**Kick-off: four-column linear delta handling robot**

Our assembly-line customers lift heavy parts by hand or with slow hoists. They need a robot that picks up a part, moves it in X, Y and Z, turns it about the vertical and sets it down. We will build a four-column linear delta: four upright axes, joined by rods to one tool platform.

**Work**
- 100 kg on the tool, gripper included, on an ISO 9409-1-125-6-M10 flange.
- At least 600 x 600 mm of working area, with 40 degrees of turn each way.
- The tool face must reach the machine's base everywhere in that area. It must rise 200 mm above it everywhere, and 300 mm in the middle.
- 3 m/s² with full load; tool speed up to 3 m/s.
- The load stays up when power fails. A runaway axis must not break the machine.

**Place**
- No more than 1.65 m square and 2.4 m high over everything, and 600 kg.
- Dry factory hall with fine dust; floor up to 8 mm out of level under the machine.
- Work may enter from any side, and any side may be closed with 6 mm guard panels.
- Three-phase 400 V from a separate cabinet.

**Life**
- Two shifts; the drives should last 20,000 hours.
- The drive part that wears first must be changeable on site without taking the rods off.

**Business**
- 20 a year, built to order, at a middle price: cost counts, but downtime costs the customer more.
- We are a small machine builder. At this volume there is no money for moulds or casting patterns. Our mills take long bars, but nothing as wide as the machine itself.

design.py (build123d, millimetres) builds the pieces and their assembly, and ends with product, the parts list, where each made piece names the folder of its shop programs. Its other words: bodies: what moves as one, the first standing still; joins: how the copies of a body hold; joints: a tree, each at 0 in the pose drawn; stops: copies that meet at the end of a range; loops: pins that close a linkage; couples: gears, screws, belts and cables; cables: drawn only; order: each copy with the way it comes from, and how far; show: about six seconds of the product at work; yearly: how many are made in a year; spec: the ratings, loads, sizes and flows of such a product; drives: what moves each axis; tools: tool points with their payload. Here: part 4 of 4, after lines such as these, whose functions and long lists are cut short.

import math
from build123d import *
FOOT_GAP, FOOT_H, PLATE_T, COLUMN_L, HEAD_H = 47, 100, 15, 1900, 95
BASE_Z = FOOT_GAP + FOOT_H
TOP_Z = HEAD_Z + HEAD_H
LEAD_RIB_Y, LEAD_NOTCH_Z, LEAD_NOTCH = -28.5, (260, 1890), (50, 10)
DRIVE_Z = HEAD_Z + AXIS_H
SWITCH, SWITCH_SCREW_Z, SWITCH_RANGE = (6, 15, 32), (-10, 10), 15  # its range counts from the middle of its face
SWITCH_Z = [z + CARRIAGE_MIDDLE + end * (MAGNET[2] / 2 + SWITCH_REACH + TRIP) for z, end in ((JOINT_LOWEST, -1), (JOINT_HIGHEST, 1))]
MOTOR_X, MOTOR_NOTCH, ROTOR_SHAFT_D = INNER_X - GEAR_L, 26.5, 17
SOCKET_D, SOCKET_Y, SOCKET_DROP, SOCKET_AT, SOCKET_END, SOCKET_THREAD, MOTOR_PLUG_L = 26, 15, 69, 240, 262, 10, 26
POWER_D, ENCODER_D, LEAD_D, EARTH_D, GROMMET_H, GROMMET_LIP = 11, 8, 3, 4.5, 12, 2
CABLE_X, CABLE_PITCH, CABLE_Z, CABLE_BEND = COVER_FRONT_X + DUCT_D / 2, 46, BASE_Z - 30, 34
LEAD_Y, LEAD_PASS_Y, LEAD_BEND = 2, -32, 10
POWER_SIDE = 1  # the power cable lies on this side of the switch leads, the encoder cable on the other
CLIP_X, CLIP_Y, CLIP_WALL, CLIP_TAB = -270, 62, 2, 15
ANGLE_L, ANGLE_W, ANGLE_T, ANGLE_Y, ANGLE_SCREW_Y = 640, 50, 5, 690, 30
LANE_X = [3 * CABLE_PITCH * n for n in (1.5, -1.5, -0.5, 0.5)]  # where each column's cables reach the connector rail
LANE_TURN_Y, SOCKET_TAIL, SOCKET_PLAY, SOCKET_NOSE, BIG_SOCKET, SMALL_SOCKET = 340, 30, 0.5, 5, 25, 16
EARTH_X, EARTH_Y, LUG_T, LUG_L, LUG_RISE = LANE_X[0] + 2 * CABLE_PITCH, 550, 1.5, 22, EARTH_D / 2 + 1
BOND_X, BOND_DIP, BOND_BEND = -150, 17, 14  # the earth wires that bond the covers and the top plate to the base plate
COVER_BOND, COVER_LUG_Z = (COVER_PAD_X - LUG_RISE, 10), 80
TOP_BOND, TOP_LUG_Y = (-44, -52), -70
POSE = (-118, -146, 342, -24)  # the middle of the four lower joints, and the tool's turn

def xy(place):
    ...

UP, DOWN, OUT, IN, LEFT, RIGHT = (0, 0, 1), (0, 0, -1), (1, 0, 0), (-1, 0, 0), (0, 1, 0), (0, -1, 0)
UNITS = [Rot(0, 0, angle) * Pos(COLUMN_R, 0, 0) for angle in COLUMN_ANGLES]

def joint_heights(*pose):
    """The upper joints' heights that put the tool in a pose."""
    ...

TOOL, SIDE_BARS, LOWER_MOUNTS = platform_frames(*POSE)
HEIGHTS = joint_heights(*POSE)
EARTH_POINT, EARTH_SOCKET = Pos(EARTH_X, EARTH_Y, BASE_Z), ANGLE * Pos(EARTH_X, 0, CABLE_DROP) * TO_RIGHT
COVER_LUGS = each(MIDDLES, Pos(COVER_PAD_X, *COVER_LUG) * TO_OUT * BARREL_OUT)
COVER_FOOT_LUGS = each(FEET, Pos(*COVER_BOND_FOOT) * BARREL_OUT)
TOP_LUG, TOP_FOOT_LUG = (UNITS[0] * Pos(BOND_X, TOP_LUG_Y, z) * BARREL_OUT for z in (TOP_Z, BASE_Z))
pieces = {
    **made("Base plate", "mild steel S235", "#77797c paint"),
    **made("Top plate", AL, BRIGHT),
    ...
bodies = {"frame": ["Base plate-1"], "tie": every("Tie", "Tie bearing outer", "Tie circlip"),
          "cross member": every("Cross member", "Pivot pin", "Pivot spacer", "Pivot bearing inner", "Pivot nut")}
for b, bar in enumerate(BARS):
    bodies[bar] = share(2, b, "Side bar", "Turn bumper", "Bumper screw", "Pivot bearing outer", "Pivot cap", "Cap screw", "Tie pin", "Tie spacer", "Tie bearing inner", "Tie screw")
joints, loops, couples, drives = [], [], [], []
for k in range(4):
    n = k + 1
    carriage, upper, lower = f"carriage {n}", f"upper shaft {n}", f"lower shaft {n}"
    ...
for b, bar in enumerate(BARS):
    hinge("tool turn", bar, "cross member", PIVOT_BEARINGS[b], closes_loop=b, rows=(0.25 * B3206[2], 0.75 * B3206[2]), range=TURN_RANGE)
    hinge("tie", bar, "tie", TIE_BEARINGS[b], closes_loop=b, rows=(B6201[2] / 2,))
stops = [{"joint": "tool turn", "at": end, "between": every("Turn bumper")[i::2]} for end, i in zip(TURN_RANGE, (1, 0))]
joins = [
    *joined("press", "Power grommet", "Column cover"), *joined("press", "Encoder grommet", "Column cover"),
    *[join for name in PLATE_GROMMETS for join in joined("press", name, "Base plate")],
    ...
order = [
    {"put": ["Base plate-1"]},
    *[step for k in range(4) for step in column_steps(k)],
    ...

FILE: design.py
# ---------------------------------------------------------------- cables
def cable(d, corners, bend, finish="#b4b6ba plastic"):
    """A fixed cable along straight runs, with an arc at each corner."""
    points = [Vector(corner) for corner in corners]
    ways = [(b - a).normalized() for a, b in zip(points, points[1:])]
    through = [(points[0], ways[0])]
    for point, before, after in zip(points[1:], ways, ways[1:]):
        cut = bend * math.tan(math.radians(before.get_angle(after)) / 2)
        through += [(point - before * cut, before), (point + after * cut, after)]
    through.append((points[-1], ways[-1]))
    return {"d": d, "finish": finish, "through": [["frame", tuple(point), tuple(heading)] for point, heading in through]}


def lane(k, offset):
    """From the foot of a column's cover, under the base plate, to the connector rail."""
    x, start = LANE_X[k], Vector(xy(UNITS[k] * Pos(CABLE_X, 0)))
    turns = [Vector(math.copysign(LANE_TURN_Y, x), LANE_TURN_Y), Vector(x, LANE_TURN_Y)] if start.Y > 0 else [Vector(x, -abs(x))]
    middle = [start, *turns, Vector(x, ANGLE_Y - SOCKET_TAIL)]
    normals = [(b - a).normalized().cross(Vector(UP)) for a, b in zip(middle, middle[1:])]
    shifts = [normals[0], *[(a + b) / (1 + a.dot(b)) for a, b in zip(normals, normals[1:])], normals[-1]]
    return [point + shift * offset + Vector(0, 0, CABLE_Z) for point, shift in zip(middle, shifts)]


def on_unit(k, *points):
    return [(UNITS[k] * Pos(point)).position for point in points]


def motor_cable(k, side, d):
    plug_x, plug_z = MOTOR_X - SOCKET_END - MOTOR_PLUG_L, DRIVE_Z - SOCKET_DROP
    loop_x, clip_z = plug_x - CABLE_BEND - 1, TOP_Z - CLIP_WALL - d / 2
    corners = [(plug_x, SOCKET_Y, plug_z), (loop_x, SOCKET_Y, plug_z), (loop_x, CLIP_Y, clip_z), (CLIP_X + CABLE_BEND, CLIP_Y, clip_z),
               (MOTOR_X, CABLE_PITCH, clip_z), (CABLE_X, CABLE_PITCH, clip_z)]
    return cable(d, on_unit(k, *[(x, side * y, z) for x, y, z in corners]) + lane(k, side * CABLE_PITCH), CABLE_BEND)


def switch_lead(k, upper):
    """Each lead leaves its switch in a bow, which lets the switch slide. The upper one then runs behind the rib, past the window and the lower switch."""
    y, (low, high), half = -LEAD_Y if upper else LEAD_Y, LEAD_NOTCH_Z, LEAD_NOTCH[0] / 2
    end = SWITCH_Z[upper] + SWITCH[2] / 2
    bow = [(0, end), (0, high), (LEAD_PASS_Y, high), (LEAD_PASS_Y, low + half), (y, low - half)] if upper else [(0, end), (0, end + 12), (21, end + 12), (21, end - 60), (y, end - 110)]
    return cable(LEAD_D, on_unit(k, *[(CABLE_X, aside, z) for aside, z in bow]) + lane(k, y), LEAD_BEND)


def from_lug(lug, *reaches):
    return [(lug * Pos(0, LUG_L + reach, -LUG_RISE - drop)).position for reach, drop in reaches]


def earth_wire(*corners):
    return cable(EARTH_D, corners, BOND_BEND, "#9db52e plastic")


def bond(k, far_end, at_plate, foot_lug):
    """From a lug under the base plate, up through a column's grommet."""
    return earth_wire(*from_lug(foot_lug, (0, 0), (BOND_BEND, 0), (3 * BOND_BEND, BOND_DIP - LUG_RISE)), *on_unit(k, (*at_plate, BASE_Z - BOND_DIP)), *far_end)


# The cabinet is left out; all rails come from it to the connector rail.
# 400 V three-phase, fused in the cabinet: one axis module for each servomotor, 11.7 A at stall and 15 A peak, through its power socket and 4 x 1.5 mm2 with the earth.
# Earth: each motor through its own cable; the base plate through the earth socket; each cover and the top plate by a wire of its own from the base plate,
# all 6 mm2 between toothed lugs on bare spots. The columns' ends and their seats are masked from coating, and bolted metal to metal.
# 24 V, 0.7 A each: the module's brake output to the motor brake, 2 x 1 mm2 in the same cable; the brake closes without current.
# 8 V, 0.1 A each: the module's encoder input to the motor encoder, through its encoder socket and 6 x 2 x 0.25 mm2.
# 24 V, 20 mA each: the controller's limit inputs to the two limit switches of a column, through its switch socket.
# The amplifier's safety module reads the four encoders on two channels and watches each carriage's braking curve, and one for the tool's height; the limit switches back it up from the carriage's side.
# Either of them takes the torque off all four motors and drops their brake outputs.
# The emergency stop and the guard doors act on the cabinet's safety relay: all four axes ramp down in step, then the brakes close and torque is removed.
cables = [lead for k in range(4) for lead in (
    motor_cable(k, POWER_SIDE, POWER_D), motor_cable(k, -POWER_SIDE, ENCODER_D), switch_lead(k, 0), switch_lead(k, 1),
    bond(k, from_lug(COVER_LUGS[k], (0, 0)), COVER_BOND, COVER_FOOT_LUGS[k]))]
cables += [bond(0, on_unit(0, (*TOP_BOND, TOP_Z - LUG_RISE)) + from_lug(TOP_LUG, (3 * BOND_BEND, 0), (0, 0)), TOP_BOND, TOP_FOOT_LUG),
           earth_wire(*from_lug(EARTH_POINT, (0, 0), (20, 0)), *[(EARTH_X, ANGLE_Y - SOCKET_TAIL - reach, CABLE_Z) for reach in (20, 0)])]


def move_to(seconds, *pose):
    return {"move": {f"carriage {k + 1}": round(z - HEIGHTS[k], 2) for k, z in enumerate(joint_heights(*pose))}, "seconds": seconds}


product = {
    "name": "Four-column linear delta handling robot",
    "yearly": 20,
    "pieces": pieces, "bodies": bodies, "joins": joins, "joints": joints, "stops": stops, "loops": loops, "couples": couples, "drives": drives,
    "tools": [{"on": "Cross member-1", "at": tuple(TOOL.position), "payload_kg": 100}],
    "cables": cables,
    "order": order,
    "show": [move_to(0.7, -300, -220, 480, 0), move_to(0.5, -300, -220, 400, 0), move_to(0.5, -300, -220, 480, 0),  # pick
             move_to(0.8, 0, 0, 600, 0), move_to(0.8, 330, 250, 480, 0), move_to(0.6, 280, 200, 470, 44),  # carry and turn
             move_to(0.5, 280, 200, 400, 44), move_to(0.5, 280, 200, 470, 44), move_to(0.8, 150, -200, 480, 0), move_to(0.7, *POSE)],  # place and return
    "spec": {"grams": 539000, "size": [1480, 1480, TOP_Z + PLATE_T], "volts": 400,
             "mates": [["Cross member-1", "PCD 125"]]},
}
